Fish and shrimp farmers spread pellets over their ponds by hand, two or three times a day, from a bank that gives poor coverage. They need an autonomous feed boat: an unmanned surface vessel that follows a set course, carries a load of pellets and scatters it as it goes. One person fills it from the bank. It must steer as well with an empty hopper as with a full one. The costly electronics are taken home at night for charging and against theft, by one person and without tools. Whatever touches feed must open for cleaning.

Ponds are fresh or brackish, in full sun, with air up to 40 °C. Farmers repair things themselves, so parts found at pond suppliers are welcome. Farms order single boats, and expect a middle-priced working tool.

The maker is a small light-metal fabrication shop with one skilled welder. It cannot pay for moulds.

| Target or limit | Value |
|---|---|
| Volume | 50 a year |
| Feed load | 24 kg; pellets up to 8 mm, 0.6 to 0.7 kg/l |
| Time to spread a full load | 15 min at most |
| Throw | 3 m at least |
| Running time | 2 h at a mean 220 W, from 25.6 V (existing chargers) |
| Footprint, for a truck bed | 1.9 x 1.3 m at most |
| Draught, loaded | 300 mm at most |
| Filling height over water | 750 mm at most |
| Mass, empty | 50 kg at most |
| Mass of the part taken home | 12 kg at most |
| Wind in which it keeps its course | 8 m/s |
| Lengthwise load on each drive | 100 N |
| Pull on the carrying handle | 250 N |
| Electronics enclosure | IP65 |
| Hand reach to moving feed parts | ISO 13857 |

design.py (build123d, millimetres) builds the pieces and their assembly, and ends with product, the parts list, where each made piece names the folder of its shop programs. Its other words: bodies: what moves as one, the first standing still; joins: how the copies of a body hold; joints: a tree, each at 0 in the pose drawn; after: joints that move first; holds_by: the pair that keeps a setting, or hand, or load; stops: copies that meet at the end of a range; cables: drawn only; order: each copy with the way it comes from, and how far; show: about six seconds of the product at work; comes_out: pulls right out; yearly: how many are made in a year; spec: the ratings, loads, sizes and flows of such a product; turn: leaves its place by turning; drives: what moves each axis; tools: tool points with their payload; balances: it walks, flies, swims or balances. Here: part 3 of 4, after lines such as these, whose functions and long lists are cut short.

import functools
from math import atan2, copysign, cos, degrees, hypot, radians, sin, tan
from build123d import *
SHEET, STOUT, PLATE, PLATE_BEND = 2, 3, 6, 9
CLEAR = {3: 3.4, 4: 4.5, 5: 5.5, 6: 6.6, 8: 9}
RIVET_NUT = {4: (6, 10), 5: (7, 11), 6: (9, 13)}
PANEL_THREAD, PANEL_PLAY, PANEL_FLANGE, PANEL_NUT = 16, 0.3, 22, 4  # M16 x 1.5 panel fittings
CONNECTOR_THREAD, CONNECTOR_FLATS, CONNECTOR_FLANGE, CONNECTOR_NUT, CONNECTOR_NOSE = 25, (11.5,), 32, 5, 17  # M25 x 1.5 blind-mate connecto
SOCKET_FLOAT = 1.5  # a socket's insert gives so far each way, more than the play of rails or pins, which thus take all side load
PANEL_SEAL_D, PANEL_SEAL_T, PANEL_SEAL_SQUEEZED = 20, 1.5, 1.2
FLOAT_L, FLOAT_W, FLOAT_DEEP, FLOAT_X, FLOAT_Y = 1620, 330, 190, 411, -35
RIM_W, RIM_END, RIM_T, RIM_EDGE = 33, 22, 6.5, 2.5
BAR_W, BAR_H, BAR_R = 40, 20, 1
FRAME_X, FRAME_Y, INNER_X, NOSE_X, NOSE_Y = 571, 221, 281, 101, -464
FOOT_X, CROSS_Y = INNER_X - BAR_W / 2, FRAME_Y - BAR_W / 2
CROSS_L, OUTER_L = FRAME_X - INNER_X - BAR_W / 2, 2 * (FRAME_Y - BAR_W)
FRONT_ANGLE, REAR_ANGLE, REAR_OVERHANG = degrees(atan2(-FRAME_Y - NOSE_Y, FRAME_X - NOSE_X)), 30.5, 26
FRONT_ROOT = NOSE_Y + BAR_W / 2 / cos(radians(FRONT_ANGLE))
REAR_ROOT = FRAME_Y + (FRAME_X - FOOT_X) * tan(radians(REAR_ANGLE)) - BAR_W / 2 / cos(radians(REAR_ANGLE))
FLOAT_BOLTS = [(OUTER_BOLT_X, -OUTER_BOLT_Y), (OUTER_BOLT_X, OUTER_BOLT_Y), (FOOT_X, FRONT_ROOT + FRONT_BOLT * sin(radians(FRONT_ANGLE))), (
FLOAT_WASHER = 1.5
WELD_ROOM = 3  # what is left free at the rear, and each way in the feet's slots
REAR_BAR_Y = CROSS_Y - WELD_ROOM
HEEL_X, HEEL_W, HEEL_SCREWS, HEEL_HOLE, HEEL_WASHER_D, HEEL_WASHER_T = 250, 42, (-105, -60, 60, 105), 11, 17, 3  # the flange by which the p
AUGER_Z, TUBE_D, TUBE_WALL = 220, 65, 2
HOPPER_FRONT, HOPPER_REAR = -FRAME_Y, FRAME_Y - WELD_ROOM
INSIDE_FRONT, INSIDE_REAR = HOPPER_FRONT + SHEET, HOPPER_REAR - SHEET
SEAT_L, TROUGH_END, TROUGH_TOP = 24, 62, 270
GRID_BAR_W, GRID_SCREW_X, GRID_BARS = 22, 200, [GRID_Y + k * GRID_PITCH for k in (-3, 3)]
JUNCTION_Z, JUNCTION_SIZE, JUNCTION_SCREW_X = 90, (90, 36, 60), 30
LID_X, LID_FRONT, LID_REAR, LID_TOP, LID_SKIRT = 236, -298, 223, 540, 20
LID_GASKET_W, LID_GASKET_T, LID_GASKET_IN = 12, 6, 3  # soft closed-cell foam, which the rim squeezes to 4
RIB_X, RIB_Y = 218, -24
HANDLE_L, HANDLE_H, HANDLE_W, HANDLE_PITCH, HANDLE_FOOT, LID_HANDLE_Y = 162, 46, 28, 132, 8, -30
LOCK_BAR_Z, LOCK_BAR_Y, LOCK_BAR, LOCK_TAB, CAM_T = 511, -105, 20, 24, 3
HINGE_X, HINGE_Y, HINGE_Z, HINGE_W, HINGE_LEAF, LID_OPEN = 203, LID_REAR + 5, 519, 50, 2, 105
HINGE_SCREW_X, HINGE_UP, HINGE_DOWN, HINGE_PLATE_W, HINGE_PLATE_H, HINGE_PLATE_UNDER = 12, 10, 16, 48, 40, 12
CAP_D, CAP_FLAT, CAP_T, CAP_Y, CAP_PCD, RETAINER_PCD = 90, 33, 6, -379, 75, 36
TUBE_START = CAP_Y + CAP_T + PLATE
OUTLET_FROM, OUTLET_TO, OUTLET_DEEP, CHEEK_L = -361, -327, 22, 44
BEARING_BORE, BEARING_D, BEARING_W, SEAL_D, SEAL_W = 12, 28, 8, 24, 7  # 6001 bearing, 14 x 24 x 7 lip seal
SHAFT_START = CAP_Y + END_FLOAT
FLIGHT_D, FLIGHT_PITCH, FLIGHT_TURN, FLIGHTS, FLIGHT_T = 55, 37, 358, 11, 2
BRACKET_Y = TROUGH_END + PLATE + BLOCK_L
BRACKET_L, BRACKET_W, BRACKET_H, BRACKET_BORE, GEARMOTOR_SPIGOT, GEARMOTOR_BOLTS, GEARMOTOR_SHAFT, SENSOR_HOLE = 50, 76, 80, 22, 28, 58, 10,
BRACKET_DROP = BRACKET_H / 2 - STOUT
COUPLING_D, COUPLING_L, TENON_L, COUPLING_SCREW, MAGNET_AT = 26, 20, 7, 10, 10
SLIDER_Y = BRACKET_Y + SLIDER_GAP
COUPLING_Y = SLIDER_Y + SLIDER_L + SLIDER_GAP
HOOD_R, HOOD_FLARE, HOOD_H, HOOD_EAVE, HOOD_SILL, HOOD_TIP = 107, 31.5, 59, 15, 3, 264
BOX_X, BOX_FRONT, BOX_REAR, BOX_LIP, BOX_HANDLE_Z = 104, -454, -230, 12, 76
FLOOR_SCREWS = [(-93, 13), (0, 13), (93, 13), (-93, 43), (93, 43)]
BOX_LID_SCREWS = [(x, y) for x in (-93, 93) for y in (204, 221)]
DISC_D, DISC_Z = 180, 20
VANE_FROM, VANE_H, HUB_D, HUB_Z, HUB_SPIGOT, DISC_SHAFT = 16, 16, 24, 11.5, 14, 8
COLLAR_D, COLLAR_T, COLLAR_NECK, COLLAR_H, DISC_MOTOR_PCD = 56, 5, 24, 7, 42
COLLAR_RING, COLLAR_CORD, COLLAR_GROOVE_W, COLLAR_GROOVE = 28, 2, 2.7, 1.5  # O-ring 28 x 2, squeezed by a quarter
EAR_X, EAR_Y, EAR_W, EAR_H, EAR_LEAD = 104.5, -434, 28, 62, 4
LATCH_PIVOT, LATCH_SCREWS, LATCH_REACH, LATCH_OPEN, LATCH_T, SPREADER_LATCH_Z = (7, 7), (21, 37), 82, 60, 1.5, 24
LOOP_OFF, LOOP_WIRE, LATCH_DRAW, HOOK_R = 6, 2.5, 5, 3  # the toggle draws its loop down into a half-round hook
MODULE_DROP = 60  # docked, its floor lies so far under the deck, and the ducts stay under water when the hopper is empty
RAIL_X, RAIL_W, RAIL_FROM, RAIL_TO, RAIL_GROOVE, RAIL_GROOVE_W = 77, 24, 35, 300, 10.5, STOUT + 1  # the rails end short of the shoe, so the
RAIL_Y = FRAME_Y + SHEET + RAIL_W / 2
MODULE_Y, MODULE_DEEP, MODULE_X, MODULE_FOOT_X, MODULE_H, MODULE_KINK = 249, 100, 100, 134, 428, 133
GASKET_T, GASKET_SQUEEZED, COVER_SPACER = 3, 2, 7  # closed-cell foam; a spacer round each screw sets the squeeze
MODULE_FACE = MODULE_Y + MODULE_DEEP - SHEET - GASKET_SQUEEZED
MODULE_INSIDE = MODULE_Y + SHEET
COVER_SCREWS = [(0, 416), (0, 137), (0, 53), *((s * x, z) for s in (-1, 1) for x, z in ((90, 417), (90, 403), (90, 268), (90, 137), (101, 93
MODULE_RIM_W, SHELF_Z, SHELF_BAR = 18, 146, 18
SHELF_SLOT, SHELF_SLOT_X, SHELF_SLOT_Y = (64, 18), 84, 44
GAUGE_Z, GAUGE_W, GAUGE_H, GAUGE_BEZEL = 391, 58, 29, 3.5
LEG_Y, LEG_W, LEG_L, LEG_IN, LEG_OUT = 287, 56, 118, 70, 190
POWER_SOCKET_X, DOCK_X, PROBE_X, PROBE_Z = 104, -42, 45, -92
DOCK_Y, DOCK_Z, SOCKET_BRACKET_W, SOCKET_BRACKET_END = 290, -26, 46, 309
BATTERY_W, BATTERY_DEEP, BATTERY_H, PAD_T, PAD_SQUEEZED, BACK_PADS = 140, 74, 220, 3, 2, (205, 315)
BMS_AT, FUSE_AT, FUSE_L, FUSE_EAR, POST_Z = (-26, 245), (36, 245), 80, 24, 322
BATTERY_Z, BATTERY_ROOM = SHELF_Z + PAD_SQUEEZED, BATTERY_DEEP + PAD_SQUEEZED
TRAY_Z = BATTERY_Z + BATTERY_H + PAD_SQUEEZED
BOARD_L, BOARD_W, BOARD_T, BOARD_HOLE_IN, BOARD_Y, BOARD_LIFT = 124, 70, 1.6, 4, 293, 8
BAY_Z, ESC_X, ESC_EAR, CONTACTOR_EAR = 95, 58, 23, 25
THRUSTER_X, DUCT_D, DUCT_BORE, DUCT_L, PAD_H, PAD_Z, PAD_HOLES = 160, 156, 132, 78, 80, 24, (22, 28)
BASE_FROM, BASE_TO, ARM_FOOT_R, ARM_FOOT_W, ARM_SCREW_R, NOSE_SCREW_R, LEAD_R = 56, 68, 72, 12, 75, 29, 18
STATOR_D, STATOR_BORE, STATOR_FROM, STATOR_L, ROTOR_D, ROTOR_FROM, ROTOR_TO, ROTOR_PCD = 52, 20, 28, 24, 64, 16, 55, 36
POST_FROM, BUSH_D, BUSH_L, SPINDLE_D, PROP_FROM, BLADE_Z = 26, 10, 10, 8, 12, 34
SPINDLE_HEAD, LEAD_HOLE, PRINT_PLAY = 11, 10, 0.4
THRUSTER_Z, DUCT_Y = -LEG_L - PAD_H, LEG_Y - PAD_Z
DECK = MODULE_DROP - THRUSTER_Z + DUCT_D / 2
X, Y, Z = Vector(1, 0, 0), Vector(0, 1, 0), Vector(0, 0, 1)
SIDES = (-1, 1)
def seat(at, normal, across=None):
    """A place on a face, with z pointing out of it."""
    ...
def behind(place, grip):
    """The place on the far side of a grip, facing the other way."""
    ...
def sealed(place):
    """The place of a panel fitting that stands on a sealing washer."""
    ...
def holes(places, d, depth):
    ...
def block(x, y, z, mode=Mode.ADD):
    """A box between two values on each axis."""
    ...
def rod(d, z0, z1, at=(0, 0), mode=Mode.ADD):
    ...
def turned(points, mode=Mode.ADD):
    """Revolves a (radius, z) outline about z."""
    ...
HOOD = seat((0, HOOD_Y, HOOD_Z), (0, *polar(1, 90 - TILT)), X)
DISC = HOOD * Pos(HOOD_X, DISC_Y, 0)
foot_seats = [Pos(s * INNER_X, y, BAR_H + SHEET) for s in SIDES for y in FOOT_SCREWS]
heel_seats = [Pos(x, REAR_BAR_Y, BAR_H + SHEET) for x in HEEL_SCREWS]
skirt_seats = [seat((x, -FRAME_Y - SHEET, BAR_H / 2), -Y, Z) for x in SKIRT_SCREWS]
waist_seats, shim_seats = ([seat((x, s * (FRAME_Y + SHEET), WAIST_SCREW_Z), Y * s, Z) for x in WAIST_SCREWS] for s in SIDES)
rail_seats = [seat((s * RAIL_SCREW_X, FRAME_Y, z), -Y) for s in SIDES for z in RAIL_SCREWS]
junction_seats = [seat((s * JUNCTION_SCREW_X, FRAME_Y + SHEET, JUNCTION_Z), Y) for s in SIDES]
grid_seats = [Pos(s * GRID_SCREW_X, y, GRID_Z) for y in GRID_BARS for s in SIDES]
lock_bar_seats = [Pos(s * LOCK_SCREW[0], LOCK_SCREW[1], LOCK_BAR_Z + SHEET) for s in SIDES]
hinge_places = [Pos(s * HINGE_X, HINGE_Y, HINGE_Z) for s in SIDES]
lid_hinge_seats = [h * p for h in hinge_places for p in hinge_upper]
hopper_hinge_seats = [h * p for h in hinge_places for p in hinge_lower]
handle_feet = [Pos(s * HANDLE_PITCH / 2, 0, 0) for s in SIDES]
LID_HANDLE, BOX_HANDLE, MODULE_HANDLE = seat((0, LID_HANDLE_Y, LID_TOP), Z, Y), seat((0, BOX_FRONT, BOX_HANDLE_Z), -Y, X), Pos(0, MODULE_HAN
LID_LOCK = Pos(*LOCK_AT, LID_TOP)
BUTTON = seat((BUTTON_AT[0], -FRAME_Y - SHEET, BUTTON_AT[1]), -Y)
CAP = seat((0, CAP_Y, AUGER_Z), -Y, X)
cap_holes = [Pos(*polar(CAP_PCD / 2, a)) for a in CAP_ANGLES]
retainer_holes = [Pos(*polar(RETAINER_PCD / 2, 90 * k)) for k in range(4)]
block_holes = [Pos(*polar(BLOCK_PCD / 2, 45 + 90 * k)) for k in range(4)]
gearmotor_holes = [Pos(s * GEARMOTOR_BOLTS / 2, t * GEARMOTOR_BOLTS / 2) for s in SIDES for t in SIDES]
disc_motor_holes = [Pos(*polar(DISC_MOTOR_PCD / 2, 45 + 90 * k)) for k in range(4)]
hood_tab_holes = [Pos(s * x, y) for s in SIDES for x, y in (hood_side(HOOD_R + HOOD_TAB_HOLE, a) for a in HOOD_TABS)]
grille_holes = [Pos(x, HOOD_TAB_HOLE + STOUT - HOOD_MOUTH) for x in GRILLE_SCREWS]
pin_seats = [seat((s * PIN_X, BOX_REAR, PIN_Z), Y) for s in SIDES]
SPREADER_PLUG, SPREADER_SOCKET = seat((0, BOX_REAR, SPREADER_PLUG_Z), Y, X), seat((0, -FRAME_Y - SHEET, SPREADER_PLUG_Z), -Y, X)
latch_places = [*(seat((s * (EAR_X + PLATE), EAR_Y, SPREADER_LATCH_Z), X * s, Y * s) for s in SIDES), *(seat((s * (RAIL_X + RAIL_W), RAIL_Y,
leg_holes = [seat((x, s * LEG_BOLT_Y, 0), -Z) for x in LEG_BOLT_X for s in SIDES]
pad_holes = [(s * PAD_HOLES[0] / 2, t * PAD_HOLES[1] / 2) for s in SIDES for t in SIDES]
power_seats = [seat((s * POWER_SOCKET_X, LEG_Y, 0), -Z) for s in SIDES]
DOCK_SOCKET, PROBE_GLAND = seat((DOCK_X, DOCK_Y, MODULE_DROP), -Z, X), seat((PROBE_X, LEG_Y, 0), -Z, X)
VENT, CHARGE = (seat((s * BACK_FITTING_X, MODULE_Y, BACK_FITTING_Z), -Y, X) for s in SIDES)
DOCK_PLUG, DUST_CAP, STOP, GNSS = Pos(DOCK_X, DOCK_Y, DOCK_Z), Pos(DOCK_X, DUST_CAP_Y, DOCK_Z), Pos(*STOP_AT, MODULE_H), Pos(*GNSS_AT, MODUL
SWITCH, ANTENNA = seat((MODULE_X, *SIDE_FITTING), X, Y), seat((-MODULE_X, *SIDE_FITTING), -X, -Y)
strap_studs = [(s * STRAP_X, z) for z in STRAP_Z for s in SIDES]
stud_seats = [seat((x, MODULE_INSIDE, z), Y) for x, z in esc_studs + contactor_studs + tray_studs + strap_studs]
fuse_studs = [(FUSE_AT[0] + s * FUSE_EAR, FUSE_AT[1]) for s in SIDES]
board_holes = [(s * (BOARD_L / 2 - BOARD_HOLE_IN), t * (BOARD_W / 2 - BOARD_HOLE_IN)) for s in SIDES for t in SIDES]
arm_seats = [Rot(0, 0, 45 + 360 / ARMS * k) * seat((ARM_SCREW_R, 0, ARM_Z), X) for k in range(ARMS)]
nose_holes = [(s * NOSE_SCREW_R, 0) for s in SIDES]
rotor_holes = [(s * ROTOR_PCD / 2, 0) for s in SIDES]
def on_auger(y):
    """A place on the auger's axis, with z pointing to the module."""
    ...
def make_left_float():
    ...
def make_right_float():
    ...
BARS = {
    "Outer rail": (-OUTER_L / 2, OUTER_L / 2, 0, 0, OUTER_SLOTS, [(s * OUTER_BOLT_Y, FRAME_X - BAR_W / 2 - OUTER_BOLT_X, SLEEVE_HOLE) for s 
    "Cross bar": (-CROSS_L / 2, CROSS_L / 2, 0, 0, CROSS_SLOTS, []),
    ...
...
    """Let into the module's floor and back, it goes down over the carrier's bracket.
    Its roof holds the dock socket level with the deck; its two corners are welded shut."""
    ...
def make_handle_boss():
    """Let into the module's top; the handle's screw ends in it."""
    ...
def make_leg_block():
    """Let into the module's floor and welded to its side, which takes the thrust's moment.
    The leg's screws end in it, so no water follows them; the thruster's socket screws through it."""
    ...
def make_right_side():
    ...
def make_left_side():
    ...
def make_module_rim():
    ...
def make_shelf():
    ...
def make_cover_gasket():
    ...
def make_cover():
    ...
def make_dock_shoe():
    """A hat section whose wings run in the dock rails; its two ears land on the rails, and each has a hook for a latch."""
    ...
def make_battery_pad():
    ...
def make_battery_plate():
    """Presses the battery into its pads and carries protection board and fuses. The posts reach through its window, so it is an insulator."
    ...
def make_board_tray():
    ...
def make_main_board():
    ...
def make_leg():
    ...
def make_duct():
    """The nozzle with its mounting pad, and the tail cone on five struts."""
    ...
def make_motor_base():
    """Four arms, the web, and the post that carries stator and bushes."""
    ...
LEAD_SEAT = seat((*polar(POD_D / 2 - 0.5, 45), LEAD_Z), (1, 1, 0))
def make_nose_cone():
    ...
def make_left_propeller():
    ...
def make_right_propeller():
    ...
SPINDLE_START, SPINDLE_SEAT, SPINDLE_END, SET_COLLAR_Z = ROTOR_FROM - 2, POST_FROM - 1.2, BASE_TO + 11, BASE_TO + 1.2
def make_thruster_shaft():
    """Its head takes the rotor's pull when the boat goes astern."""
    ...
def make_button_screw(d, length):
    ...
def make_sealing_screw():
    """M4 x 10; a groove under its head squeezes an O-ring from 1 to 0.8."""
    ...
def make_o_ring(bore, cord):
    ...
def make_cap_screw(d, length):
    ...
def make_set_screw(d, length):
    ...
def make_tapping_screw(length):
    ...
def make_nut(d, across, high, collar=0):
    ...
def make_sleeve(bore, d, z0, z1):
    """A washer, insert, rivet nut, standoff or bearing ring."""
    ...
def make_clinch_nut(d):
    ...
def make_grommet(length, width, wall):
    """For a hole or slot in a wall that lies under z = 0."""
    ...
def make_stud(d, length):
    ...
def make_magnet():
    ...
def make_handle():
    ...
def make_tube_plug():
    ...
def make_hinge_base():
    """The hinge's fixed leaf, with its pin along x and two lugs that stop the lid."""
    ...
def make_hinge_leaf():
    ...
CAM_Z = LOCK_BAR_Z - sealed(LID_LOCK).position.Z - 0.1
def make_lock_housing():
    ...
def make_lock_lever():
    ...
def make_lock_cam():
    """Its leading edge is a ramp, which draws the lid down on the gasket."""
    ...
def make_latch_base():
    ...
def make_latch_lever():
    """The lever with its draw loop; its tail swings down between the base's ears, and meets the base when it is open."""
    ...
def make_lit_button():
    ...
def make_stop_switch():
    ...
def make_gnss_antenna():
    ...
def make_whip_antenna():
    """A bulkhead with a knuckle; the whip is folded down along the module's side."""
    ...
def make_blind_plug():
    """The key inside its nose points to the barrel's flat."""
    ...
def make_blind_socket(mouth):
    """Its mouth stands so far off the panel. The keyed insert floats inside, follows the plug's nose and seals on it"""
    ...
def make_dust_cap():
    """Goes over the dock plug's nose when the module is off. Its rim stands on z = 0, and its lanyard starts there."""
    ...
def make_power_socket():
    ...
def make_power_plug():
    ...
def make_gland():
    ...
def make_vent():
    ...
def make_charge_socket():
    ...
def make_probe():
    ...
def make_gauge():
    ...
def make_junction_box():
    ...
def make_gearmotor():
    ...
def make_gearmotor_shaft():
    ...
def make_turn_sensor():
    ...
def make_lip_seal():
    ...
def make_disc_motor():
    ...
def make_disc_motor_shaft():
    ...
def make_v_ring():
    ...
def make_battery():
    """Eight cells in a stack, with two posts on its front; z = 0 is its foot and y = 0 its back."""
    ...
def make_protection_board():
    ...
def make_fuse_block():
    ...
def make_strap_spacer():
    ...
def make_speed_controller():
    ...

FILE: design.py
def make_contactor():
    with BuildPart() as part:
        rod(38, 0, 46)
        block((-7, 7), (-CONTACTOR_EAR - 5, CONTACTOR_EAR + 5), (0, SHEET))
        for s in SIDES:
            rod(8, 46, 54, (10 * s, 0))
        holes([(0, s * CONTACTOR_EAR) for s in SIDES], CLEAR[4], 2 * SHEET)
    return part.part


def make_stator():
    """Twelve wound teeth, potted."""
    with BuildPart() as part:
        with BuildSketch(Plane.XY.offset(STATOR_FROM)):
            Circle(STATOR_D / 2)
            with PolarLocations(STATOR_D / 2, 12):
                Rectangle(18, 2, mode=Mode.SUBTRACT)
        extrude(amount=STATOR_L)
        turned([(13, STATOR_FROM - 3), (23, STATOR_FROM - 3), (23, STATOR_FROM + STATOR_L + 3), (13, STATOR_FROM + STATOR_L + 3)])
        Hole(STATOR_BORE / 2)
    return part.part


def make_rotor():
    """A bell with fourteen magnets."""
    floor = ROTOR_FROM + 6
    with BuildPart() as part:
        turned([(SPINDLE_D / 2, ROTOR_FROM), (ROTOR_D / 2, ROTOR_FROM), (ROTOR_D / 2, ROTOR_TO), (29.5, ROTOR_TO), (29.5, floor), (7, floor), (7, SPINDLE_SEAT), (SPINDLE_D / 2, SPINDLE_SEAT)])
        with PolarLocations(0, 14):
            block((STATOR_D / 2 + 0.6, 29.8), (-4.5, 4.5), (STATOR_FROM, STATOR_FROM + STATOR_L))
        holes([(*at, ROTOR_FROM) for at in rotor_holes], 4, 7)
    return part.part


def make_bush():
    with BuildPart() as part:
        rod(15, 0, 1)
        rod(BUSH_D, 1 - BUSH_L, 0)
        Hole(SPINDLE_D / 2)
    return part.part


def make_set_collar():  # DIN 705
    with BuildPart() as part:
        rod(16, 0, 8)
        Hole(SPINDLE_D / 2)
        holes([seat((0, 8, 4), Y)], 4, 8)
    return part.part


# ---------------------------------------------------------------- Assembly

BOAT, DOCKED = Pos(0, 0, DECK), Pos(0, 0, -MODULE_DROP)
MODULE = BOAT * DOCKED
UPRIGHT = Location(Plane(origin=(0, 0, 0), x_dir=-X, z_dir=Y))  # x to the left, y up, z toward the module's cover
HALF_TURNS, TURNED_OVER = (Rot(0, 0, 180), Rot(0, 0, 0)), (Rot(0, 180, 0), Rot(0, 0, 0))
thrusters = [DOCKED * Pos(s * THRUSTER_X, DUCT_Y, THRUSTER_Z) * UPRIGHT for s in SIDES]
pods = [thrusters[0] * Rot(0, 0, 90), thrusters[1]]  # each motor's lead leaves toward the middle of the boat
bolt_seats = [Pos(s * x, y, BAR_H) for s in SIDES for x, y in FLOAT_BOLTS]
handle_seats = [h * p for h in (LID_HANDLE, BOX_HANDLE, DOCKED * MODULE_HANDLE) for p in handle_feet]
legs = [Pos(0, LEG_Y) * r for r in HALF_TURNS]
module_fittings = [DOCKED * p for p in (PROBE_GLAND, VENT, CHARGE, STOP, GNSS, SWITCH, ANTENNA)]
COUPLING, GEARMOTOR, DISC_MOTOR = on_auger(COUPLING_Y), on_auger(BRACKET_Y + BRACKET_L), DISC * Pos(0, 0, -2 * SHEET)
TURN_SENSOR = Pos(0, COUPLING_Y + MAGNET_AT, AUGER_Z - BRACKET_DROP)
BATTERY_FRONT = MODULE_INSIDE + BATTERY_ROOM
BOARD_Z = TRAY_Z + BOARD_LIFT
fuse_seats = [seat((x, BATTERY_FRONT, z), Y) for x, z in fuse_studs]


def facing(y, x=0, z=0):
    return Pos(x, y, z) * UPRIGHT


def copies(part, places, on=BOAT):
    return [on * place * part for place in places]


if __name__ == "__main__":
    bar_level = Pos(0, 0, BAR_H / 2)
    assembly = Compound(children=[
        BOAT * Pos(-FLOAT_X, FLOAT_Y) * make_left_float(),  # Left float-1
        BOAT * Pos(FLOAT_X, FLOAT_Y) * make_right_float(),  # Right float-1
        *copies(make_outer_rail(), [bar_level * r * Pos(FRAME_X - BAR_W / 2, 0) * Rot(0, 0, 90) for r in HALF_TURNS]),  # Outer rail
        *copies(make_cross_bar(), [bar_level * Pos(s * (FRAME_X - CROSS_L / 2), t * CROSS_Y) for s in SIDES for t in SIDES]),  # Cross bar
        *copies(make_inner_rail(), [bar_level * r * Pos(INNER_X, 0) * Rot(0, 0, 90) for r in TURNED_OVER]),  # Inner rail
        *copies(make_front_diagonal(), [bar_level * r * Pos(NOSE_X, FRONT_ROOT) * Rot(0, 0, FRONT_ANGLE) for r in TURNED_OVER]),  # Front diagonal
        *copies(make_rear_diagonal(), [bar_level * r * Pos(FOOT_X, REAR_ROOT) * Rot(0, 0, -REAR_ANGLE) for r in TURNED_OVER]),  # Rear diagonal
        BOAT * bar_level * Pos(0, -CROSS_Y) * make_middle_bar(),  # Middle bar-1
        BOAT * bar_level * Pos(0, REAR_BAR_Y) * make_rear_bar(),  # Rear bar-1
        *copies(make_nose_rail(), [bar_level * Pos(s * (NOSE_X - BAR_W / 2), 0) * Rot(0, 0, 90) for s in SIDES]),  # Nose rail
        BOAT * bar_level * Pos(0, NOSE_Y + BAR_W / 2) * make_nose_bar(),  # Nose bar-1
        *copies(make_latch_ear(), [seat((s * EAR_X, EAR_Y, BAR_H), X * s, Y * s) for s in SIDES]),  # Latch ear
        *copies(make_tube_plug(), [seat((s * (NOSE_X - BAR_W / 2), NOSE_Y, BAR_H / 2), -Y, X) for s in SIDES]),  # Tube plug
        *copies(make_sleeve(6, RIVET_NUT[6][0], -RIVET_NUT[6][1], 0), [p * Pos(0, 0, -SHEET) for p in foot_seats + heel_seats]),  # Foot rivet nut
        *copies(make_sleeve(5, RIVET_NUT[5][0], -RIVET_NUT[5][1], 0), [p * Pos(0, 0, -SHEET) for p in skirt_seats]),  # Skirt rivet nut
        *copies(make_bolt_sleeve(), bolt_seats),  # Bolt sleeve
        *copies(make_cap_screw(8, 45), [p * Pos(0, 0, FLOAT_WASHER) for p in bolt_seats]),  # Float bolt
        *copies(make_sleeve(8.4, 20, 0, FLOAT_WASHER), bolt_seats + [behind(p, BAR_H + RIM_T) for p in bolt_seats]),  # Float washer
        *copies(make_nut(8, 13, 6.8, 9.2), [behind(p, BAR_H + RIM_T + FLOAT_WASHER) for p in bolt_seats]),  # Float nut

        *copies(make_pedestal_side(), HALF_TURNS),  # Pedestal side
        BOAT * make_pedestal_front(),  # Pedestal front-1
        BOAT * make_pedestal_back(),  # Pedestal back-1
        BOAT * make_socket_bracket(),  # Socket bracket-1
        *copies(make_button_screw(6, 16), foot_seats + [p * Pos(0, 0, HEEL_WASHER_T) for p in heel_seats]),  # Foot screw
        *copies(make_sleeve(6.4, HEEL_WASHER_D, 0, HEEL_WASHER_T), heel_seats),  # Heel washer
        *copies(make_button_screw(5, 12), skirt_seats),  # Skirt screw
        *copies(make_dock_rail(), [Pos(0, RAIL_Y) * r * Pos(RAIL_X, 0) for r in HALF_TURNS]),  # Dock rail
        *copies(make_button_screw(5, 20), rail_seats),  # Rail screw
        BOAT * seat((0, FRAME_Y, JUNCTION_Z), -Y, X) * make_junction_box(),  # Junction box-1
        *copies(make_button_screw(4, 10), junction_seats),  # Junction screw
        BOAT * BUTTON * make_lit_button(),  # Jog button-1
        MODULE * sealed(DOCK_SOCKET) * make_blind_socket(-DOCK_Z - PANEL_SEAL_SQUEEZED - 4),  # Dock socket-1
        BOAT * DUST_CAP * make_dust_cap(),  # Dust cap-1
        BOAT * SPREADER_SOCKET * make_blind_socket(-FRAME_Y - SHEET - BOX_REAR - 4),  # Spreader socket-1
        *copies(make_latch_base(), latch_places),  # Latch base
        *copies(make_latch_lever(), latch_places),  # Latch lever
        *copies(make_button_screw(4, 6), [p * Pos(0, y, LATCH_T) for p in latch_places[:2] for y in LATCH_SCREWS]),  # Ear screw
        *copies(make_button_screw(4, 10), [p * Pos(0, y, LATCH_T) for p in latch_places[2:] for y in LATCH_SCREWS]),  # Latch screw

        BOAT * make_hopper_body(),  # Hopper body-1
        BOAT * make_hopper_front(),  # Hopper front-1
        BOAT * make_hopper_back(),  # Hopper back-1
        *copies(make_hinge_plate(), [seat((s * HINGE_X, INSIDE_REAR, HINGE_Z - HINGE_DOWN), -Y, X) for s in SIDES]),  # Hinge plate
        BOAT * make_hopper_slope(),  # Hopper slope-1
        BOAT * on_auger(TROUGH_END) * make_trough_end(),  # Trough end-1
        *copies(make_lock_tab(), [p * Pos(0, 0, -SHEET - PLATE) for p in lock_bar_seats]),  # Lock tab
        BOAT * seat((0, TUBE_START, AUGER_Z), -Z, Y) * make_auger_tube(),  # Auger tube-1
        BOAT * CAP * Pos(0, 0, -CAP_T - PLATE) * make_tube_flange(),  # Tube flange-1
        *copies(make_spout_cheek(), [seat((s * (TUBE_D + SHEET) / 2 - SHEET / 2, TUBE_START, AUGER_Z), X, Y) for s in SIDES]),  # Spout cheek
        BOAT * on_auger(TUBE_START + CHEEK_L) * Rot(0, 0, 180) * make_spout_back(),  # Spout back-1
        *copies(make_grid_bar(), [Pos(0, y) for y in GRID_BARS]),  # Grid bar
        BOAT * make_finger_grid(),  # Finger grid-1
        BOAT * facing(HOPPER_REAR) * make_waist_shim(),  # Waist shim-1
        *copies(make_button_screw(5, 8), waist_seats),  # Waist screw
        *copies(make_button_screw(5, 12), shim_seats),  # Shim screw
        *copies(make_button_screw(5, 8), grid_seats + lock_bar_seats),  # Grid screw
        *copies(make_clinch_nut(5), [behind(p, 2 * SHEET) for p in waist_seats + grid_seats] + [behind(p, 2 * SHEET + WELD_ROOM) for p in shim_seats]),  # Clinch nut M5
        BOAT * Pos(0, LOCK_BAR_Y, LOCK_BAR_Z) * make_lock_bar(),  # Lock bar-1

        BOAT * make_lid(),  # Lid-1
        BOAT * behind(Pos(0, RIB_Y, LID_TOP), SHEET) * make_lid_rib(),  # Lid rib-1
        BOAT * Pos(0, (LID_FRONT + LID_REAR) / 2, LID_TOP - SHEET - LID_GASKET_T) * make_lid_gasket(),  # Lid gasket-1
        *copies(make_hinge_base(), hinge_places),  # Hinge base
        *copies(make_hinge_leaf(), hinge_places),  # Hinge leaf
        *copies(make_button_screw(4, 16), hopper_hinge_seats),  # Hinge screw
        *copies(make_button_screw(4, 6), lid_hinge_seats),  # Leaf screw
        *copies(make_clinch_nut(4), [behind(p, HINGE_LEAF + SHEET) for p in lid_hinge_seats] + [behind(DISC * p * Pos(0, 0, HOOD_H), STOUT) for p in grille_holes]),  # Clinch nut M4
        BOAT * sealed(LID_LOCK) * make_lock_housing(),  # Lock housing-1
        BOAT * sealed(LID_LOCK) * make_lock_lever(),  # Lock lever-1
        BOAT * sealed(LID_LOCK) * Pos(0, 0, CAM_Z) * make_lock_cam(),  # Lock cam-1
        BOAT * behind(sealed(LID_LOCK), CAM_T - CAM_Z) * make_button_screw(4, 8),  # Cam screw-1
        *copies(make_handle(), [LID_HANDLE, BOX_HANDLE, DOCKED * MODULE_HANDLE]),  # Handle
        *copies(make_cap_screw(6, 16), [p * Pos(0, 0, HANDLE_FOOT) for p in handle_seats]),  # Handle screw
        *copies(make_clinch_nut(6), [behind(p, SHEET) for p in handle_seats[:4]]),  # Clinch nut M6
        *copies(make_nut(PANEL_THREAD, 20, PANEL_NUT), [behind(p, SHEET) for p in [LID_LOCK, BUTTON, *module_fittings]]),  # Panel nut
        *copies(make_sleeve(PANEL_THREAD, PANEL_SEAL_D, 0, PANEL_SEAL_T), [LID_LOCK, *(DOCKED * p for p in power_seats), *module_fittings]),  # Panel seal
        *copies(make_nut(CONNECTOR_THREAD, 30, CONNECTOR_NUT), [behind(DOCK_PLUG, PLATE), *(behind(p, SHEET) for p in (SPREADER_SOCKET, SPREADER_PLUG, DOCKED * DOCK_SOCKET))]),  # Connector nut
        MODULE * DOCK_SOCKET * make_sleeve(CONNECTOR_THREAD, CONNECTOR_FLANGE - 1, 0, PANEL_SEAL_T),  # Connector seal-1

        BOAT * on_auger(SHAFT_START) * make_auger_shaft(),  # Auger shaft-1
        *copies(make_auger_flight(), [on_auger(TROUGH_END - 4 - k * FLIGHT_PITCH) for k in range(1, FLIGHTS + 1)]),  # Auger flight
        BOAT * CAP * make_end_cap(),  # End cap-1
        *copies(make_button_screw(4, 12), [CAP * p for p in cap_holes]),  # Cap screw
        BOAT * CAP * make_bearing_retainer(),  # Bearing retainer-1
        *copies(make_button_screw(3, 10), [CAP * p * Pos(0, 0, SHEET) for p in retainer_holes]),  # Retainer screw
        *copies(make_sleeve(17.2, BEARING_D, 0, BEARING_W), [on_auger(y) for y in (SHAFT_START, BRACKET_Y - BEARING_W)]),  # Outer ring
        *copies(make_sleeve(BEARING_BORE, 17.1, 0, BEARING_W), [on_auger(y) for y in (SHAFT_START, BRACKET_Y - BEARING_W)]),  # Inner ring
        BOAT * on_auger(TROUGH_END + PLATE) * make_bearing_block(),  # Bearing block-1
        BOAT * on_auger(TROUGH_END) * make_lip_seal(),  # Lip seal-1
        BOAT * make_motor_bracket(),  # Motor bracket-1
        *copies(make_cap_screw(4, 20), [on_auger(BRACKET_Y + STOUT) * p for p in block_holes]),  # Block screw
        BOAT * on_auger(SLIDER_Y) * make_coupling_slider(),  # Coupling slider-1
        BOAT * COUPLING * make_coupling(),  # Coupling-1
        BOAT * COUPLING * COUPLING_SCREW_SEAT * Pos(0, 0, -1) * make_set_screw(5, 8),  # Coupling screw-1
        BOAT * COUPLING * MAGNET_SEAT * Pos(0, 0, -MAGNET_POCKET[1]) * make_magnet(),  # Magnet-1
        BOAT * TURN_SENSOR * make_turn_sensor(),  # Turn sensor-1
        BOAT * TURN_SENSOR * make_nut(8, 13, 4),  # Sensor nut-1
        BOAT * GEARMOTOR * make_gearmotor(),  # Gearmotor-1
        BOAT * GEARMOTOR * make_gearmotor_shaft(),  # Gearmotor shaft-1
        *copies(make_cap_screw(4, 12), [GEARMOTOR * p * Pos(0, 0, 4) for p in gearmotor_holes]),  # Gearmotor screw
        *copies(make_sleeve(4, RIVET_NUT[4][0], -RIVET_NUT[4][1], 0), [GEARMOTOR * p for p in gearmotor_holes]),  # Gearmotor nut

        BOAT * make_spreader_box(),  # Spreader box-1
        BOAT * Location(BOX_BRIM) * make_box_rim(),  # Box rim-1
        *copies(make_guide_pin(), pin_seats),  # Guide pin
        *copies(make_latch_keeper(), [Pos(0, EAR_Y) * r * Pos(BOX_X, 0, SPREADER_LATCH_Z + LATCH_REACH + HOOK_R) for r in HALF_TURNS]),  # Latch keeper
        *copies(make_blind_plug(), [SPREADER_PLUG, DOCK_PLUG]),  # Blind plug
        BOAT * HOOD * Pos(0, 0, -SHEET) * make_box_lid(),  # Box lid-1
        BOAT * DISC * make_hood_floor(),  # Hood floor-1
        BOAT * DISC * make_hood_wall(),  # Hood wall-1
        BOAT * DISC * make_hood_grille(),  # Hood grille-1
        BOAT * DISC * Pos(0, 0, HOOD_H) * make_hood_top(),  # Hood top-1
        *copies(make_button_screw(4, 10), [HOOD * Pos(*at) for at in FLOOR_SCREWS] + [HOOD * Pos(*at, -SHEET) for at in BOX_LID_SCREWS]),  # Box screw
        *copies(make_button_screw(4, 10), [DISC * p * Pos(0, 0, HOOD_H + SHEET) for p in hood_tab_holes + grille_holes]),  # Hood screw
        *copies(make_nut(4, 7, 3.2, 5), [behind(DISC * p, SHEET - HOOD_H) for p in hood_tab_holes]),  # Hood nut
        BOAT * DISC_MOTOR * make_disc_motor(),  # Disc motor-1
        BOAT * DISC_MOTOR * make_disc_motor_shaft(),  # Disc motor shaft-1
        BOAT * DISC * make_motor_collar(),  # Motor collar-1
        BOAT * DISC * Pos(0, 0, COLLAR_GROOVE / 2) * make_o_ring(COLLAR_RING, COLLAR_CORD),  # Collar seal-1
        *copies(make_button_screw(4, 16), [DISC * p * Pos(0, 0, COLLAR_T) for p in disc_motor_holes]),  # Motor screw
        BOAT * DISC * Pos(0, 0, COLLAR_H) * make_v_ring(),  # V-ring-1
        BOAT * DISC * Pos(0, 0, HUB_Z) * make_disc_hub(),  # Disc hub-1
        BOAT * DISC * seat((0, 0.5 - DISC_SHAFT / 2 - 8, HUB_Z + HUB_L / 2), -Y) * make_set_screw(4, 8),  # Hub screw-1
        BOAT * DISC * Pos(0, 0, DISC_Z) * make_disc(),  # Disc-1
        *copies(make_vane(), [DISC * Rot(0, 0, 20 + 90 * k) * seat((0, SHEET / 2, DISC_Z + SHEET), -Y, X) for k in range(4)]),  # Vane

        MODULE * make_module_shell(),  # Module shell-1
        MODULE * make_dock_well(),  # Dock well-1
        *copies(make_leg_block(), legs, MODULE),  # Leg block
        *copies(make_handle_boss(), handle_seats[4:]),  # Handle boss
        MODULE * make_left_side(),  # Left side-1
        MODULE * make_right_side(),  # Right side-1
        MODULE * Pos(0, MODULE_INSIDE, SHELF_Z - SHEET) * make_shelf(),  # Shelf-1
        *copies(make_grommet(*SHELF_SLOT, SHEET), [Pos(s * SHELF_SLOT_X, MODULE_INSIDE + SHELF_SLOT_Y, SHELF_Z) for s in SIDES], MODULE),  # Shelf grommet
        MODULE * facing(MODULE_FACE - PLATE) * make_module_rim(),  # Module rim-1
        BOAT * make_dock_shoe(),  # Dock shoe-1
        *copies(make_stud(4, 8), stud_seats, MODULE),  # Weld stud
        *copies(make_stud(4, 12), fuse_seats, MODULE),  # Clinch stud
        *copies(make_nut(4, 7, 3.2, 5), [p * Pos(0, 0, SHEET) for p in stud_seats[:8]] + [p * Pos(0, 0, STOUT + SHEET) for p in fuse_seats], MODULE),  # Stud nut
        *copies(make_power_socket(), map(sealed, power_seats), MODULE),  # Power socket
        *copies(make_power_plug(), map(sealed, power_seats), MODULE),  # Power plug
        MODULE * sealed(PROBE_GLAND) * make_gland(),  # Gland-1
        MODULE * Pos(PROBE_X, LEG_Y, PROBE_Z) * make_probe(),  # Water probe-1
        MODULE * sealed(VENT) * make_vent(),  # Vent-1
        MODULE * sealed(CHARGE) * make_charge_socket(),  # Charge socket-1
        MODULE * sealed(STOP) * make_stop_switch(),  # Stop switch-1
        MODULE * sealed(GNSS) * make_gnss_antenna(),  # GNSS antenna-1
        MODULE * sealed(SWITCH) * make_lit_button(),  # Main switch-1
        MODULE * sealed(ANTENNA) * make_whip_antenna(),  # Whip antenna-1

        *copies(make_speed_controller(), [facing(MODULE_INSIDE, s * ESC_X, BAY_Z) for s in SIDES], MODULE),  # Speed controller
        MODULE * facing(MODULE_INSIDE, 0, BAY_Z) * make_contactor(),  # Contactor-1
        MODULE * Pos(0, BATTERY_FRONT - BATTERY_DEEP, BATTERY_Z) * make_battery(),  # Battery-1
        MODULE * facing(BATTERY_FRONT + STOUT, *BMS_AT) * make_protection_board(),  # Protection board-1
        MODULE * facing(BATTERY_FRONT + STOUT, *FUSE_AT) * make_fuse_block(),  # Fuse block-1
        *copies(make_battery_pad(), [Pos(0, BATTERY_FRONT - BATTERY_DEEP / 2, z) for z in (SHELF_Z, TRAY_Z - PAD_T)] + [facing(MODULE_INSIDE, 0, z) for z in BACK_PADS], MODULE),  # Battery pad
        *copies(make_strap_spacer(), [facing(MODULE_INSIDE, x, z) for x, z in strap_studs], MODULE),  # Strap spacer
        MODULE * facing(BATTERY_FRONT) * make_battery_plate(),  # Battery plate-1
        *copies(make_button_screw(4, 10), [facing(BATTERY_FRONT + STOUT, x, z) for x, z in strap_studs], MODULE),  # Strap screw
        MODULE * make_board_tray(),  # Board tray-1
        *copies(make_sleeve(3, 4.2, 0, BOARD_LIFT), [Pos(x, BOARD_Y + y, TRAY_Z) for x, y in board_holes], MODULE),  # Standoff
        MODULE * Pos(0, BOARD_Y, BOARD_Z) * make_main_board(),  # Main board-1
        *copies(make_button_screw(3, 6), [Pos(x, BOARD_Y + y, BOARD_Z + BOARD_T) for x, y in board_holes], MODULE),  # Board screw
        MODULE * facing(MODULE_FACE) * make_cover_gasket(),  # Cover gasket-1
        *copies(make_sleeve(4.3, COVER_SPACER, 0, GASKET_SQUEEZED), [facing(MODULE_FACE, x, z) for x, z in COVER_SCREWS], MODULE),  # Cover spacer
        MODULE * facing(MODULE_FACE + GASKET_SQUEEZED) * make_cover(),  # Cover-1
        MODULE * facing(MODULE_Y + MODULE_DEEP, 0, GAUGE_Z) * make_gauge(),  # Gauge-1
        *copies(make_sealing_screw(), [facing(MODULE_Y + MODULE_DEEP, x, z) for x, z in COVER_SCREWS], MODULE),  # Cover screw
        *copies(make_o_ring(4, 1), [facing(MODULE_Y + MODULE_DEEP + 0.4, x, z) for x, z in COVER_SCREWS], MODULE),  # Screw seal
        *copies(make_leg(), legs, MODULE),  # Leg
        *copies(make_button_screw(6, 16), [leg * p * Pos(0, 0, PLATE) for leg in legs for p in leg_holes], MODULE),  # Leg screw

        *copies(make_duct(), thrusters),  # Duct
        *copies(make_sleeve(5, 6, -8, 0), [t * seat((x, PAD_H, PAD_Z + z), Y) for t in thrusters for x, z in pad_holes]),  # Pad insert
        *copies(make_button_screw(5, 12), [t * seat((x, PAD_H + PLATE, PAD_Z + z), Y) for t in thrusters for x, z in pad_holes]),  # Pad screw
        *copies(make_motor_base(), pods),  # Motor base
        *copies(make_tapping_screw(13), [t * p for t in thrusters for p in arm_seats]),  # Arm screw
        *copies(make_nose_cone(), pods),  # Nose cone
        *copies(make_grommet(LEAD_HOLE, LEAD_HOLE, 6.5), [p * LEAD_SEAT for p in pods]),  # Lead grommet
        *copies(make_tapping_screw(19), [p * Pos(*at, BASE_TO + 8) for p in pods for at in nose_holes]),  # Nose screw
        *copies(make_stator(), pods),  # Stator
        *copies(make_bush(), [p * q for p in pods for q in (Pos(0, 0, BASE_TO), behind(Pos(0, 0, POST_FROM), 0))]),  # Bush
        *copies(make_rotor(), thrusters),  # Rotor
        *copies(make_thruster_shaft(), thrusters),  # Thruster shaft
        *copies(make_set_collar(), [t * Pos(0, 0, SET_COLLAR_Z) for t in thrusters]),  # Set collar
        *copies(make_set_screw(4, 4), [t * seat((0, 7.975, SET_COLLAR_Z + 4), Y) for t in thrusters]),  # Collar screw
        BOAT * thrusters[0] * make_left_propeller(),  # Left propeller-1
        BOAT * thrusters[1] * make_right_propeller(),  # Right propeller-1
        *copies(make_button_screw(4, 10), [behind(t * Pos(*at, PROP_FROM), 0) for t in thrusters for at in rotor_holes]),  # Propeller screw
    ])


# ---------------------------------------------------------------- Product

def n(name, *numbers):
    """The names of some copies of a piece."""
    return [f"{name}-{k}" for k in numbers or (1,)]


def upto(name, last, first=1):
    return n(name, *range(first, last + 1))


def P(x, y, z):
    """A point of the boat, with its height from the floor."""
    return [x, y, z + DECK]


def spot(place, x=0, y=0, z=0):
    return P(*(place * Pos(x, y, z)).position)


def way(place, x=0, y=0, z=1):
    return list((place * Pos(x, y, z)).position - place.position)


def made(name, material, finish, **more):
    return {name: {"folder": name.lower().replace(" ", "_"), "material": material, "finish": finish, **more}}


def all_made(names, material, finish):
    return {k: v for name in names for k, v in made(name, material, finish).items()}


def female(d, pitch, places, depth):
    return [{"male": False, "d": d, "pitch": pitch, "from": list(p.position), "to": list((p * Pos(0, 0, depth)).position)} for p in places]


def unit(name, finish, material, grams, **more):
    return {"bought": name, "finish": finish, "material": material, "grams": grams, **more}


def panel_unit(name, finish, material, grams, length, thread=PANEL_THREAD):
    return unit(name, finish, material, grams, threads=[{"male": True, "d": thread, "pitch": 1.5, "from": [0, 0, 0], "to": [0, 0, -length]}])


def stainless(size):
    return {"bought": size, "finish": "stainless steel"}


WHITE, BLACK, STEEL, BLUE = "#f2f2f4 paint", "#1c1c1e plastic", "stainless steel", "#1f3296 plastic"
A5052, A6061, A6063 = "aluminium 5052-H32", "aluminium 6061-T6", "aluminium 6063-T6"
A2, A4, BRONZE, NYLON, POM, PHENOLIC = "stainless steel 304", "stainless steel 316", "phosphor bronze", "PA6-GF30", "acetal (POM)", "phenolic laminate"
BEARING = "ball bearing 6001-2RS, 12 x 28 x 8, stainless"
HINGE = "one-way friction hinge 50 x 42, stainless, 2.5 N m against closing, with 105 degree stop"
LOCK = "quarter-turn cam lock M16 with lever, detents and adjustable grip, stainless"
LATCH = "toggle latch 22 x 85, stainless, over-centre, with adjustable loop"
AUGER_MOTOR = "DC gear motor 24 V 35 W, 50:1, 60 rpm, 3 N m, IP65"
SPREADER_MOTOR = "DC motor 24 V 80 W, 2700 rpm, ball bearings, IP54"
THRUST_MOTOR = "flooded brushless outrunner motor 5224, 24 V 250 W, 110 rpm/V, potted"
POWER_CONNECTOR = "keyed connector 3 poles 30 A, IP68"
BLIND_POLES = "M25, 4 poles 12 A and 4 poles 2 A, keyed, IP68"

pieces = {
    **{f"{side.title()} float": unit(f"paddle-wheel aerator float 1620 x 330 x 190, UV-stabilised HDPE, sealed, rim slotted to order for the {side} side", BLUE, "HDPE", 5000) for side in ("left", "right")},
    **all_made([*BARS, "Auger tube", "Lid rib"], A6063, WHITE),
    **all_made(["Latch ear", "Pedestal side", "Pedestal front", "Pedestal back", "Socket bracket", "Hopper body", "Hopper front", "Hopper back", "Hinge plate", "Hopper slope", "Trough end", "Lock tab",
                "Grid bar", "Tube flange", "Spout cheek", "Spout back", "Lid", "Spreader box", "Box rim", "Box lid", "Hood floor", "Hood wall", "Hood grille", "Hood top",
                "Module shell", "Dock well", "Left side", "Right side", "Shelf", "Module rim", "Dock shoe", "Cover", "Leg"], A5052, WHITE),
    **all_made(["Finger grid", "Waist shim", "Board tray"], A5052, "aluminium"),
    **made("Battery plate", PHENOLIC, "brown plastic"),
    **all_made(["End cap", "Guide pin", "Latch keeper", "Leg block", "Handle boss"], A6061, WHITE),
    **all_made(["Bearing block", "Motor collar"], A6061, "aluminium"),
    **all_made(["Lock bar", "Motor bracket", "Bolt sleeve"], A6063, "aluminium"),
    **made("Bearing retainer", A2, STEEL),
    **all_made(["Auger shaft", "Auger flight", "Coupling", "Disc hub", "Disc", "Vane"], A2, STEEL),
    **made("Coupling slider", BRONZE, "bronze"),
    **made("Thruster shaft", A4, STEEL),
    **made("Dock rail", POM, BLACK),
    **all_made(["Lid gasket", "Battery pad"], "foam", "dark grey plastic"),
    **made("Cover gasket", "foam", "light grey plastic"),
    **made("Duct", "PETG", BLACK),
    **all_made(["Motor base", "Nose cone"], "PA12", BLACK),
    **all_made(["Left propeller", "Right propeller"], "PA12", "#22a550 plastic"),
    **made("Main board", "FR4", "green plastic"),
    **{name: stainless(size) for name, size in {
        "Float bolt": "ISO4762 M8x45", "Float nut": "ISO7040 M8", "Foot screw": "ISO7380 M6x16", "Skirt screw": "ISO7380 M5x12", "Rail screw": "ISO7380 M5x20", "Junction screw": "ISO7380 M4x10",
        "Ear screw": "ISO7380 M4x6", "Latch screw": "ISO7380 M4x10", "Waist screw": "ISO7380 M5x8", "Shim screw": "ISO7380 M5x12", "Grid screw": "ISO7380 M5x8", "Hinge screw": "ISO7380 M4x16", "Leaf screw": "ISO7380 M4x6",
        "Cam screw": "ISO7380 M4x8", "Handle screw": "ISO4762 M6x16", "Cap screw": "ISO7380 M4x12", "Retainer screw": "ISO7380 M3x10", "Block screw": "ISO4762 M4x20", "Coupling screw": "ISO4026 M5x8",
        "Gearmotor screw": "ISO4762 M4x12", "Box screw": "ISO7380 M4x10", "Hood screw": "ISO7380 M4x10", "Hood nut": "ISO10511 M4", "Motor screw": "ISO7380 M4x16", "Hub screw": "ISO4026 M4x8",
        "Stud nut": "ISO10511 M4", "Strap screw": "ISO7380 M4x10", "Standoff": "STANDOFF M3x8", "Board screw": "ISO7380 M3x6",
        "Leg screw": "ISO7380 M6x16", "Pad screw": "ISO7380 M5x12", "Arm screw": "TAPPING 3.5x13", "Nose screw": "TAPPING 3.5x19", "Collar screw": "ISO4026 M4x4", "Propeller screw": "ISO7380 M4x10",
        "Clinch nut M4": "CLINCH M4", "Clinch nut M5": "CLINCH M5", "Clinch nut M6": "CLINCH M6", "Sensor nut": "ISO4035 M8x1"}.items()},
    "Pad insert": {"bought": "INSERT M5x8"},
    "Magnet": {"bought": "MAGNET 6x3"},
    "Cover screw": unit("sealing screw M4 x 10, grooved under its head, stainless", STEEL, A2, 1.6, threads=[{"male": True, "d": 4, "pitch": 0.7, "from": [0, 0, 0], "to": [0, 0, -10]}]),
    "Screw seal": {"bought": "ORING 4x1", "finish": "black rubber", "material": "rubber EPDM"},
    "Collar seal": {"bought": f"ORING {COLLAR_RING}x{COLLAR_CORD}", "finish": "black rubber", "material": "rubber NBR"},
    "Connector seal": unit("flat sealing washer 25 x 31 x 1.5, EPDM", "black rubber", "rubber EPDM", 0.5),
    "Panel seal": unit("flat sealing washer 16 x 20 x 1.5, EPDM", "black rubber", "rubber EPDM", 0.2),
    "Cover spacer": unit("plain spacer 4.3 x 7 x 2, aluminium", "aluminium", A6061, 0.13),
    "Weld stud": unit("weld stud M4 x 8 without flange, aluminium", "aluminium", A5052, 0.25, threads=[{"male": True, "d": 4, "pitch": 0.7, "from": [0, 0, 1.5], "to": [0, 0, 8]}]),
    "Clinch stud": unit("broaching stud M4 x 12 for laminates, knurled, flush head", STEEL, BRONZE, 1.3, threads=[{"male": True, "d": 4, "pitch": 0.7, "from": [0, 0, STOUT], "to": [0, 0, 12]}]),
    "Shelf grommet": unit("oblong grommet for a slot 64 x 18, EPDM", "black rubber", "rubber EPDM", 3),
    "Lead grommet": unit("grommet 6 x 10 for a thick wall, EPDM", "black rubber", "rubber EPDM", 0.8),
    "Float washer": unit("wide washer 8.4 x 20 x 1.5, stainless", STEEL, A2, 3),
    "Heel washer": unit("thick washer DIN 7349 6.4 x 17 x 3, stainless", STEEL, A2, 4.6),
    "Foot rivet nut": unit("rivet nut M6, knurled, flush head, stainless", STEEL, A2, 3.5, threads=female(6, 1, [Pos()], -RIVET_NUT[6][1])),
    "Skirt rivet nut": unit("rivet nut M5, knurled, flush head, stainless", STEEL, A2, 1.7, threads=female(5, 0.8, [Pos()], -RIVET_NUT[5][1])),
    "Gearmotor nut": unit("rivet nut M4, knurled, flush head, stainless", STEEL, A2, 1.2, threads=female(4, 0.7, [Pos()], -RIVET_NUT[4][1])),
    "Connector nut": unit("gland lock nut M25 x 1.5, stainless", STEEL, A2, 11, threads=female(CONNECTOR_THREAD, 1.5, [Pos()], CONNECTOR_NUT)),
    "Panel nut": unit("gland lock nut M16 x 1.5, stainless", STEEL, A2, 4.5, threads=female(PANEL_THREAD, 1.5, [Pos()], PANEL_NUT)),
    "Strap spacer": unit("hexagon spacer M4 x 76, tapped at both ends", "aluminium", A6061, 8, threads=female(4, 0.7, [Pos(), behind(Pos(0, 0, BATTERY_ROOM), 0)], 12)),
    "Tube plug": unit("ribbed tube end plug 40 x 20 with drain", "#ddd3bf plastic", "HDPE", 4.5),
    "Handle": unit("bridge handle, nylon, 132 mm centres", BLACK, NYLON, 80),
    "Hinge base": unit(HINGE, STEEL, A2, 45),
    "Hinge leaf": unit(HINGE, STEEL, A2, 25),
    "Lock housing": panel_unit(LOCK, STEEL, A2, 28, 15),
    "Lock lever": unit(LOCK, STEEL, A2, 55, threads=female(4, 0.7, [Pos(0, 0, CAM_Z - CAM_T)], CAM_T + 8)),
    "Lock cam": unit("ramped cam 28 mm for quarter-turn locks, stainless", STEEL, A2, 14),
    "Latch base": unit(LATCH, "#77736a paint", A2, 18),
    "Latch lever": unit(LATCH, "#77736a paint", A2, 36),
    "Outer ring": unit(BEARING, STEEL, "stainless steel 420", 14),
    "Inner ring": unit(BEARING, STEEL, "stainless steel 420", 7),
    "Lip seal": unit("shaft seal 14 x 24 x 7, NBR", "black rubber", "rubber NBR", 3),
    "V-ring": unit("V-ring V-8A, NBR", "black rubber", "rubber NBR", 0.4),
    "Bush": unit("flanged water-lubricated plain bearing 8 x 10 x 10", "brown plastic", PHENOLIC, 0.5),
    "Set collar": unit("shaft collar DIN 705 A 8, stainless", STEEL, A4, 9, threads=female(4, 0.7, [seat((0, 8, 4), Y)], -4)),
    "Gearmotor": unit(AUGER_MOTOR, "#4a4d52 paint", "aluminium A380", 950),
    "Gearmotor shaft": unit(AUGER_MOTOR, STEEL, "steel C45", 25),
    "Disc motor": unit(SPREADER_MOTOR, "#4a4d52 paint", "steel DC01", 950, threads=female(4, 0.7, disc_motor_holes, -10)),
    "Disc motor shaft": unit(SPREADER_MOTOR, STEEL, A2, 35),
    "Stator": unit(THRUST_MOTOR, "copper", "copper", 260),
    "Rotor": unit(THRUST_MOTOR, "blackened steel", "stainless steel 430", 280, threads=female(4, 0.7, [Pos(*at, ROTOR_FROM) for at in rotor_holes], 6)),
    "Turn sensor": unit("Hall proximity sensor M8, 5 to 30 V, IP67", STEEL, A2, 15, threads=[{"male": True, "d": 8, "pitch": 1, "from": [0, 0, -STOUT], "to": [0, 0, 18]}]),
    "Junction box": unit("junction box with terminals and glands, IP67", "light grey plastic", "PC", 110, threads=female(4, 0.7, [Pos(s * JUNCTION_SCREW_X, 0) for s in SIDES], 10)),
    "Jog button": panel_unit("lit push button 5 V, M16, IP67", "#b9e2f5 plastic", "PC", 14, 22),
    "Main switch": panel_unit("latching push switch 36 V 5 A, M16, IP67", "#2457c5 plastic", "PC", 14, 22),
    "Stop switch": panel_unit("latching emergency stop switch with palm bar, 36 V 3 A, IP67", "#c0392b plastic", "PC", 35, 19),
    "GNSS antenna": panel_unit("GNSS receiver with antenna and compass, 5 V, IP67", "white plastic", "PC", 25, 12),
    "Whip antenna": panel_unit("folding whip antenna 433 MHz on a sealed bulkhead", BLACK, "PC", 22, 10),
    "Blind plug": panel_unit(f"blind-mate plug {BLIND_POLES}", BLACK, NYLON, 28, 14, CONNECTOR_THREAD),
    "Dock socket": panel_unit(f"blind-mate socket {BLIND_POLES}, insert floating {SOCKET_FLOAT} mm", BLACK, NYLON, 42, 22, CONNECTOR_THREAD),
    "Spreader socket": panel_unit(f"blind-mate socket {BLIND_POLES}, flush, insert floating {SOCKET_FLOAT} mm", BLACK, NYLON, 26, 22, CONNECTOR_THREAD),
    "Dust cap": unit("sealing cap for a 17 mm connector nose, with lanyard, EPDM", "black rubber", "rubber EPDM", 4),
    "Power socket": panel_unit(POWER_CONNECTOR + ", panel socket", BLACK, NYLON, 20, 18),
    "Power plug": unit(POWER_CONNECTOR + ", cable plug", "#16223f plastic", NYLON, 32, threads=female(20, 1, [Pos(0, 0, 8)], 8)),
    "Gland": panel_unit("cable gland M16 for 4 mm cable, IP68", BLACK, "PA6", 8, 8),
    "Vent": panel_unit("membrane vent M16, IP68", BLACK, "PA6", 4, 8),
    "Charge socket": panel_unit("charging socket 2 poles 10 A with cap, IP68", BLACK, NYLON, 14, 16),
    "Water probe": unit("water temperature sensor DS18B20, sealed", BLACK, "PVC", 8),
    "Gauge": unit("battery gauge with display, 8 to 100 V, sealed", BLACK, "ABS", 25),
    "Speed controller": unit("brushless speed controller 24 V 30 A, reversible, in a finned case", "#30343b paint", A6063, 75),
    "Contactor": unit("DC contactor 80 A, coil 24 V 3 W", BLACK, "PBT-GF30", 150),
    "Battery": unit("lithium iron phosphate battery, 8 cells, 25.6 V 20 Ah, with thermistor", "#2b62c9 plastic", "PVC", 4200),
    "Protection board": unit("battery protection board BMS 8S 60 A", "#9a9da3 paint", A6063, 120),
    "Fuse block": unit("fuse block with a 60 A MIDI fuse and blade fuses of 15 A, 10 A and 2 A, each on its own terminals", "#b5261e plastic", "PA6", 70),
}
pieces["Power socket"]["threads"].append({"male": True, "d": 20, "pitch": 1, "from": [0, 0, 6], "to": [0, 0, 16]})


def joined(kind, first, second):
    """Pairs of copies; a single copy pairs with every one of the others."""
    return [[a, b, kind] for a, b in zip(first * len(second) if len(first) == 1 else first, second * len(first) if len(second) == 1 else second)]


# Seams in metal are TIG welds, dressed flush on the frame, at the hopper's corners and under the module, and watertight on module and lid.
# Tube, flange and trough end are welded on one mandrel, which keeps the auger's bearings in line; the welded auger is straightened on its journals.
# Machine screws without a nylon nut, set screws too, go in with medium thread locker.
joins = [
    *joined("weld", n("Inner rail", 1, 1, 2, 2), ["Middle bar-1", "Rear bar-1"] * 2),
    *joined("weld", n("Inner rail", 1, 1, 2, 2), upto("Cross bar", 4)),
    *joined("weld", n("Outer rail", 1, 1, 2, 2), upto("Cross bar", 4)),
    *joined("weld", n("Rear diagonal", 1, 1, 2, 2), ["Inner rail-1", "Cross bar-2", "Inner rail-2", "Cross bar-4"]),
    *joined("weld", n("Front diagonal", 1, 1, 2, 2), ["Nose rail-1", "Cross bar-1", "Nose rail-2", "Cross bar-3"]),
    *joined("weld", n("Nose rail", 1, 2, 1, 2), n("Middle bar", 1, 1) + n("Nose bar", 1, 1)),
    *joined("weld", n("Latch ear", 1, 2), n("Front diagonal", 1, 2)),
    *joined("press", n("Tube plug", 1, 2), n("Nose rail", 1, 2)),  # they grip by ribs that are larger than the tube's inside
    *joined("crimp", upto("Foot rivet nut", 10), n("Inner rail", 1, 1, 1, 2, 2, 2) + n("Rear bar") * 4),  # rivet nuts have a flush head and are upset behind the wall
    *joined("crimp", upto("Skirt rivet nut", 4), n("Middle bar")),
    *joined("weld", n("Pedestal side", 1, 2, 1, 2), n("Pedestal front", 1, 1) + n("Pedestal back", 1, 1)),
    ["Socket bracket-1", "Pedestal back-1", "weld"],
    *joined("weld", n("Hopper body"), ["Hopper front-1", "Hopper back-1", "Hopper slope-1", "Trough end-1", *n("Lock tab", 1, 2), *n("Grid bar", 1, 2)]),
    *joined("weld", n("Hopper back"), n("Hinge plate", 1, 2)),
    *joined("weld", n("Hopper slope"), ["Hopper back-1", "Trough end-1"]),
    *joined("weld", n("Auger tube"), ["Hopper front-1", "Tube flange-1"]),
    *joined("weld", n("Tube flange"), n("Spout cheek", 1, 2)),
    *joined("weld", n("Spout back"), ["Auger tube-1", *n("Spout cheek", 1, 2)]),
    *joined("press", upto("Clinch nut M5", 12), n("Hopper front") * 4 + n("Grid bar", 1, 1, 2, 2) + n("Hopper back") * 4),
    ["Dust cap-1", "Socket bracket-1", "press"],
    *joined("press", upto("Clinch nut M4", 4), n("Lid")),
    *joined("press", upto("Clinch nut M4", 7, 5), n("Hood grille")),
    *joined("press", upto("Clinch nut M6", 4), ["Lid-1"] * 2 + ["Spreader box-1"] * 2),
    ["Lid rib-1", "Lid-1", "weld"],
    ["Lid gasket-1", "Lid-1", "glue"],
    *joined("weld", n("Auger shaft"), upto("Auger flight", FLIGHTS)),
    ["Lip seal-1", "Bearing block-1", "press"],
    ["Inner ring-1", "Auger shaft-1", "glue"],  # retaining compound; the other three rings are slip fits, so the auger draws out for cleaning
    ["Magnet-1", "Coupling-1", "glue"],
    *joined("crimp", upto("Gearmotor nut", 4), n("Motor bracket")),
    *joined("weld", n("Spreader box"), ["Box rim-1", *n("Guide pin", 1, 2), *n("Latch keeper", 1, 2)]),
    ["Hood wall-1", "Hood floor-1", "weld"],
    *joined("weld", n("Hood grille"), ["Hood floor-1", "Hood wall-1"]),
    *joined("weld", n("Disc"), ["Disc hub-1", *upto("Vane", 4)]),
    ["V-ring-1", "Disc motor shaft-1", "press"],  # it is stretched over the shaft
    *joined("weld", n("Module shell"), [*n("Leg block", 1, 2), *n("Handle boss", 1, 2), "Left side-1", "Right side-1", "Shelf-1", "Module rim-1"]),
    ["Module shell-1", "Dock shoe-1", "weld"],  # round the window and across both ends of the crown
    *joined("weld", n("Module rim", 1, 1) + n("Leg block", 1, 2), ["Left side-1", "Right side-1"] * 2),
    *joined("weld", n("Dock well"), ["Module shell-1", "Leg block-1"]),
    ["Shelf-1", "Module rim-1", "weld"],  # both tabs, through the battery's window, dressed flush
    *joined("weld", upto("Weld stud", 12), n("Module shell")),  # by capacitor discharge, which leaves the wall whole
    *joined("press", n("Clinch stud", 1, 2), n("Battery plate")),
    *joined("press", upto("Standoff", 4), n("Board tray")),
    *joined("glue", [*upto("Battery pad", 4), "Cover gasket-1"], ["Shelf-1", "Board tray-1", *n("Module shell", 1, 1), "Module rim-1"]),
    ["Protection board-1", "Battery plate-1", "glue"],  # foam tape; its own case sheds its heat
    ["Gauge-1", "Cover-1", "glue"],  # bedded in sealant
    *joined("press", upto("Pad insert", 8), n("Duct", 1, 1, 1, 1, 2, 2, 2, 2)),  # they are melted in
    *joined("glue", n("Stator", 1, 2), n("Motor base", 1, 2)),  # stator and bushes are set in epoxy on one mandrel
    *joined("glue", upto("Bush", 4), n("Motor base", 1, 1, 2, 2)),
    *joined("press", n("Thruster shaft", 1, 2), n("Rotor", 1, 2)),
]

UP, DOWN, LEFT, RIGHT, FRONT, REAR = [0, 0, 1], [0, 0, -1], [-1, 0, 0], [1, 0, 0], [0, -1, 0], [0, 1, 0]
HOOD_UP, HOOD_DOWN = way(HOOD), way(HOOD, z=-1)


def put(names, direction=None, travel=30):
    return {"put": names, **({"from": direction, "travel": travel} if direction else {})}


def led(names, *path):
    """Put in along several straight moves, listed from its place outward."""
    return {"put": names, "path": list(path)}


def group(name, *steps):
    return {"group": name, "steps": list(steps)}


def thruster_steps(k, propeller):
    t = thrusters[k - 1]
    rotor = group(f"rotor {k}", put(n("Rotor", k)), put(n("Thruster shaft", k), FRONT, 70), put([propeller], FRONT, 50), put(n("Propeller screw", 2 * k - 1, 2 * k), FRONT))
    motor = group(f"motor {k}", put(n("Motor base", k)), put(n("Bush", 2 * k - 1), REAR), put(n("Bush", 2 * k), FRONT), put(n("Stator", k), FRONT, 40), rotor, put([f"@rotor {k}"], FRONT, 70),
                  put(n("Set collar", k), REAR), put(n("Collar screw", k), UP),
                  group(f"nose {k}", put(n("Nose cone", k)), put(n("Lead grommet", k), way(pods[k - 1] * LEAD_SEAT))), put([f"@nose {k}"], REAR), put(n("Nose screw", 2 * k - 1, 2 * k), REAR, 60))
    return [group(f"thruster {k}", put(n("Duct", k)), put(upto("Pad insert", 4 * k, 4 * k - 3), UP), motor, put([f"@motor {k}"], REAR, 90),
                  *(put(n("Arm screw", 4 * k - 3 + i), way(t * p)) for i, p in enumerate(arm_seats))),
            put([f"@thruster {k}"], DOWN, 40), put(upto("Pad screw", 4 * k, 4 * k - 3), UP)]


frame_steps = [
    put(n("Middle bar")), put(n("Inner rail", 1, 2), UP), put(n("Rear bar"), UP), put(upto("Cross bar", 4), UP), put(n("Outer rail", 1, 2), UP), put(n("Rear diagonal", 1, 2), UP),
    put(n("Nose rail", 1, 2), UP), put(n("Nose bar"), UP), put(n("Front diagonal", 1, 2), UP), put(n("Latch ear", 1, 2), UP),
    put(upto("Foot rivet nut", 10), UP), put(upto("Skirt rivet nut", 4), FRONT), put(n("Tube plug", 1, 2), FRONT),
    put(["Left float-1", "Right float-1"], DOWN, 60),
    put(upto("Bolt sleeve", 8), UP), put(upto("Float washer", 8), UP), put(upto("Float bolt", 8), UP, 50), put(upto("Float washer", 16, 9), DOWN), put(upto("Float nut", 8), DOWN)]
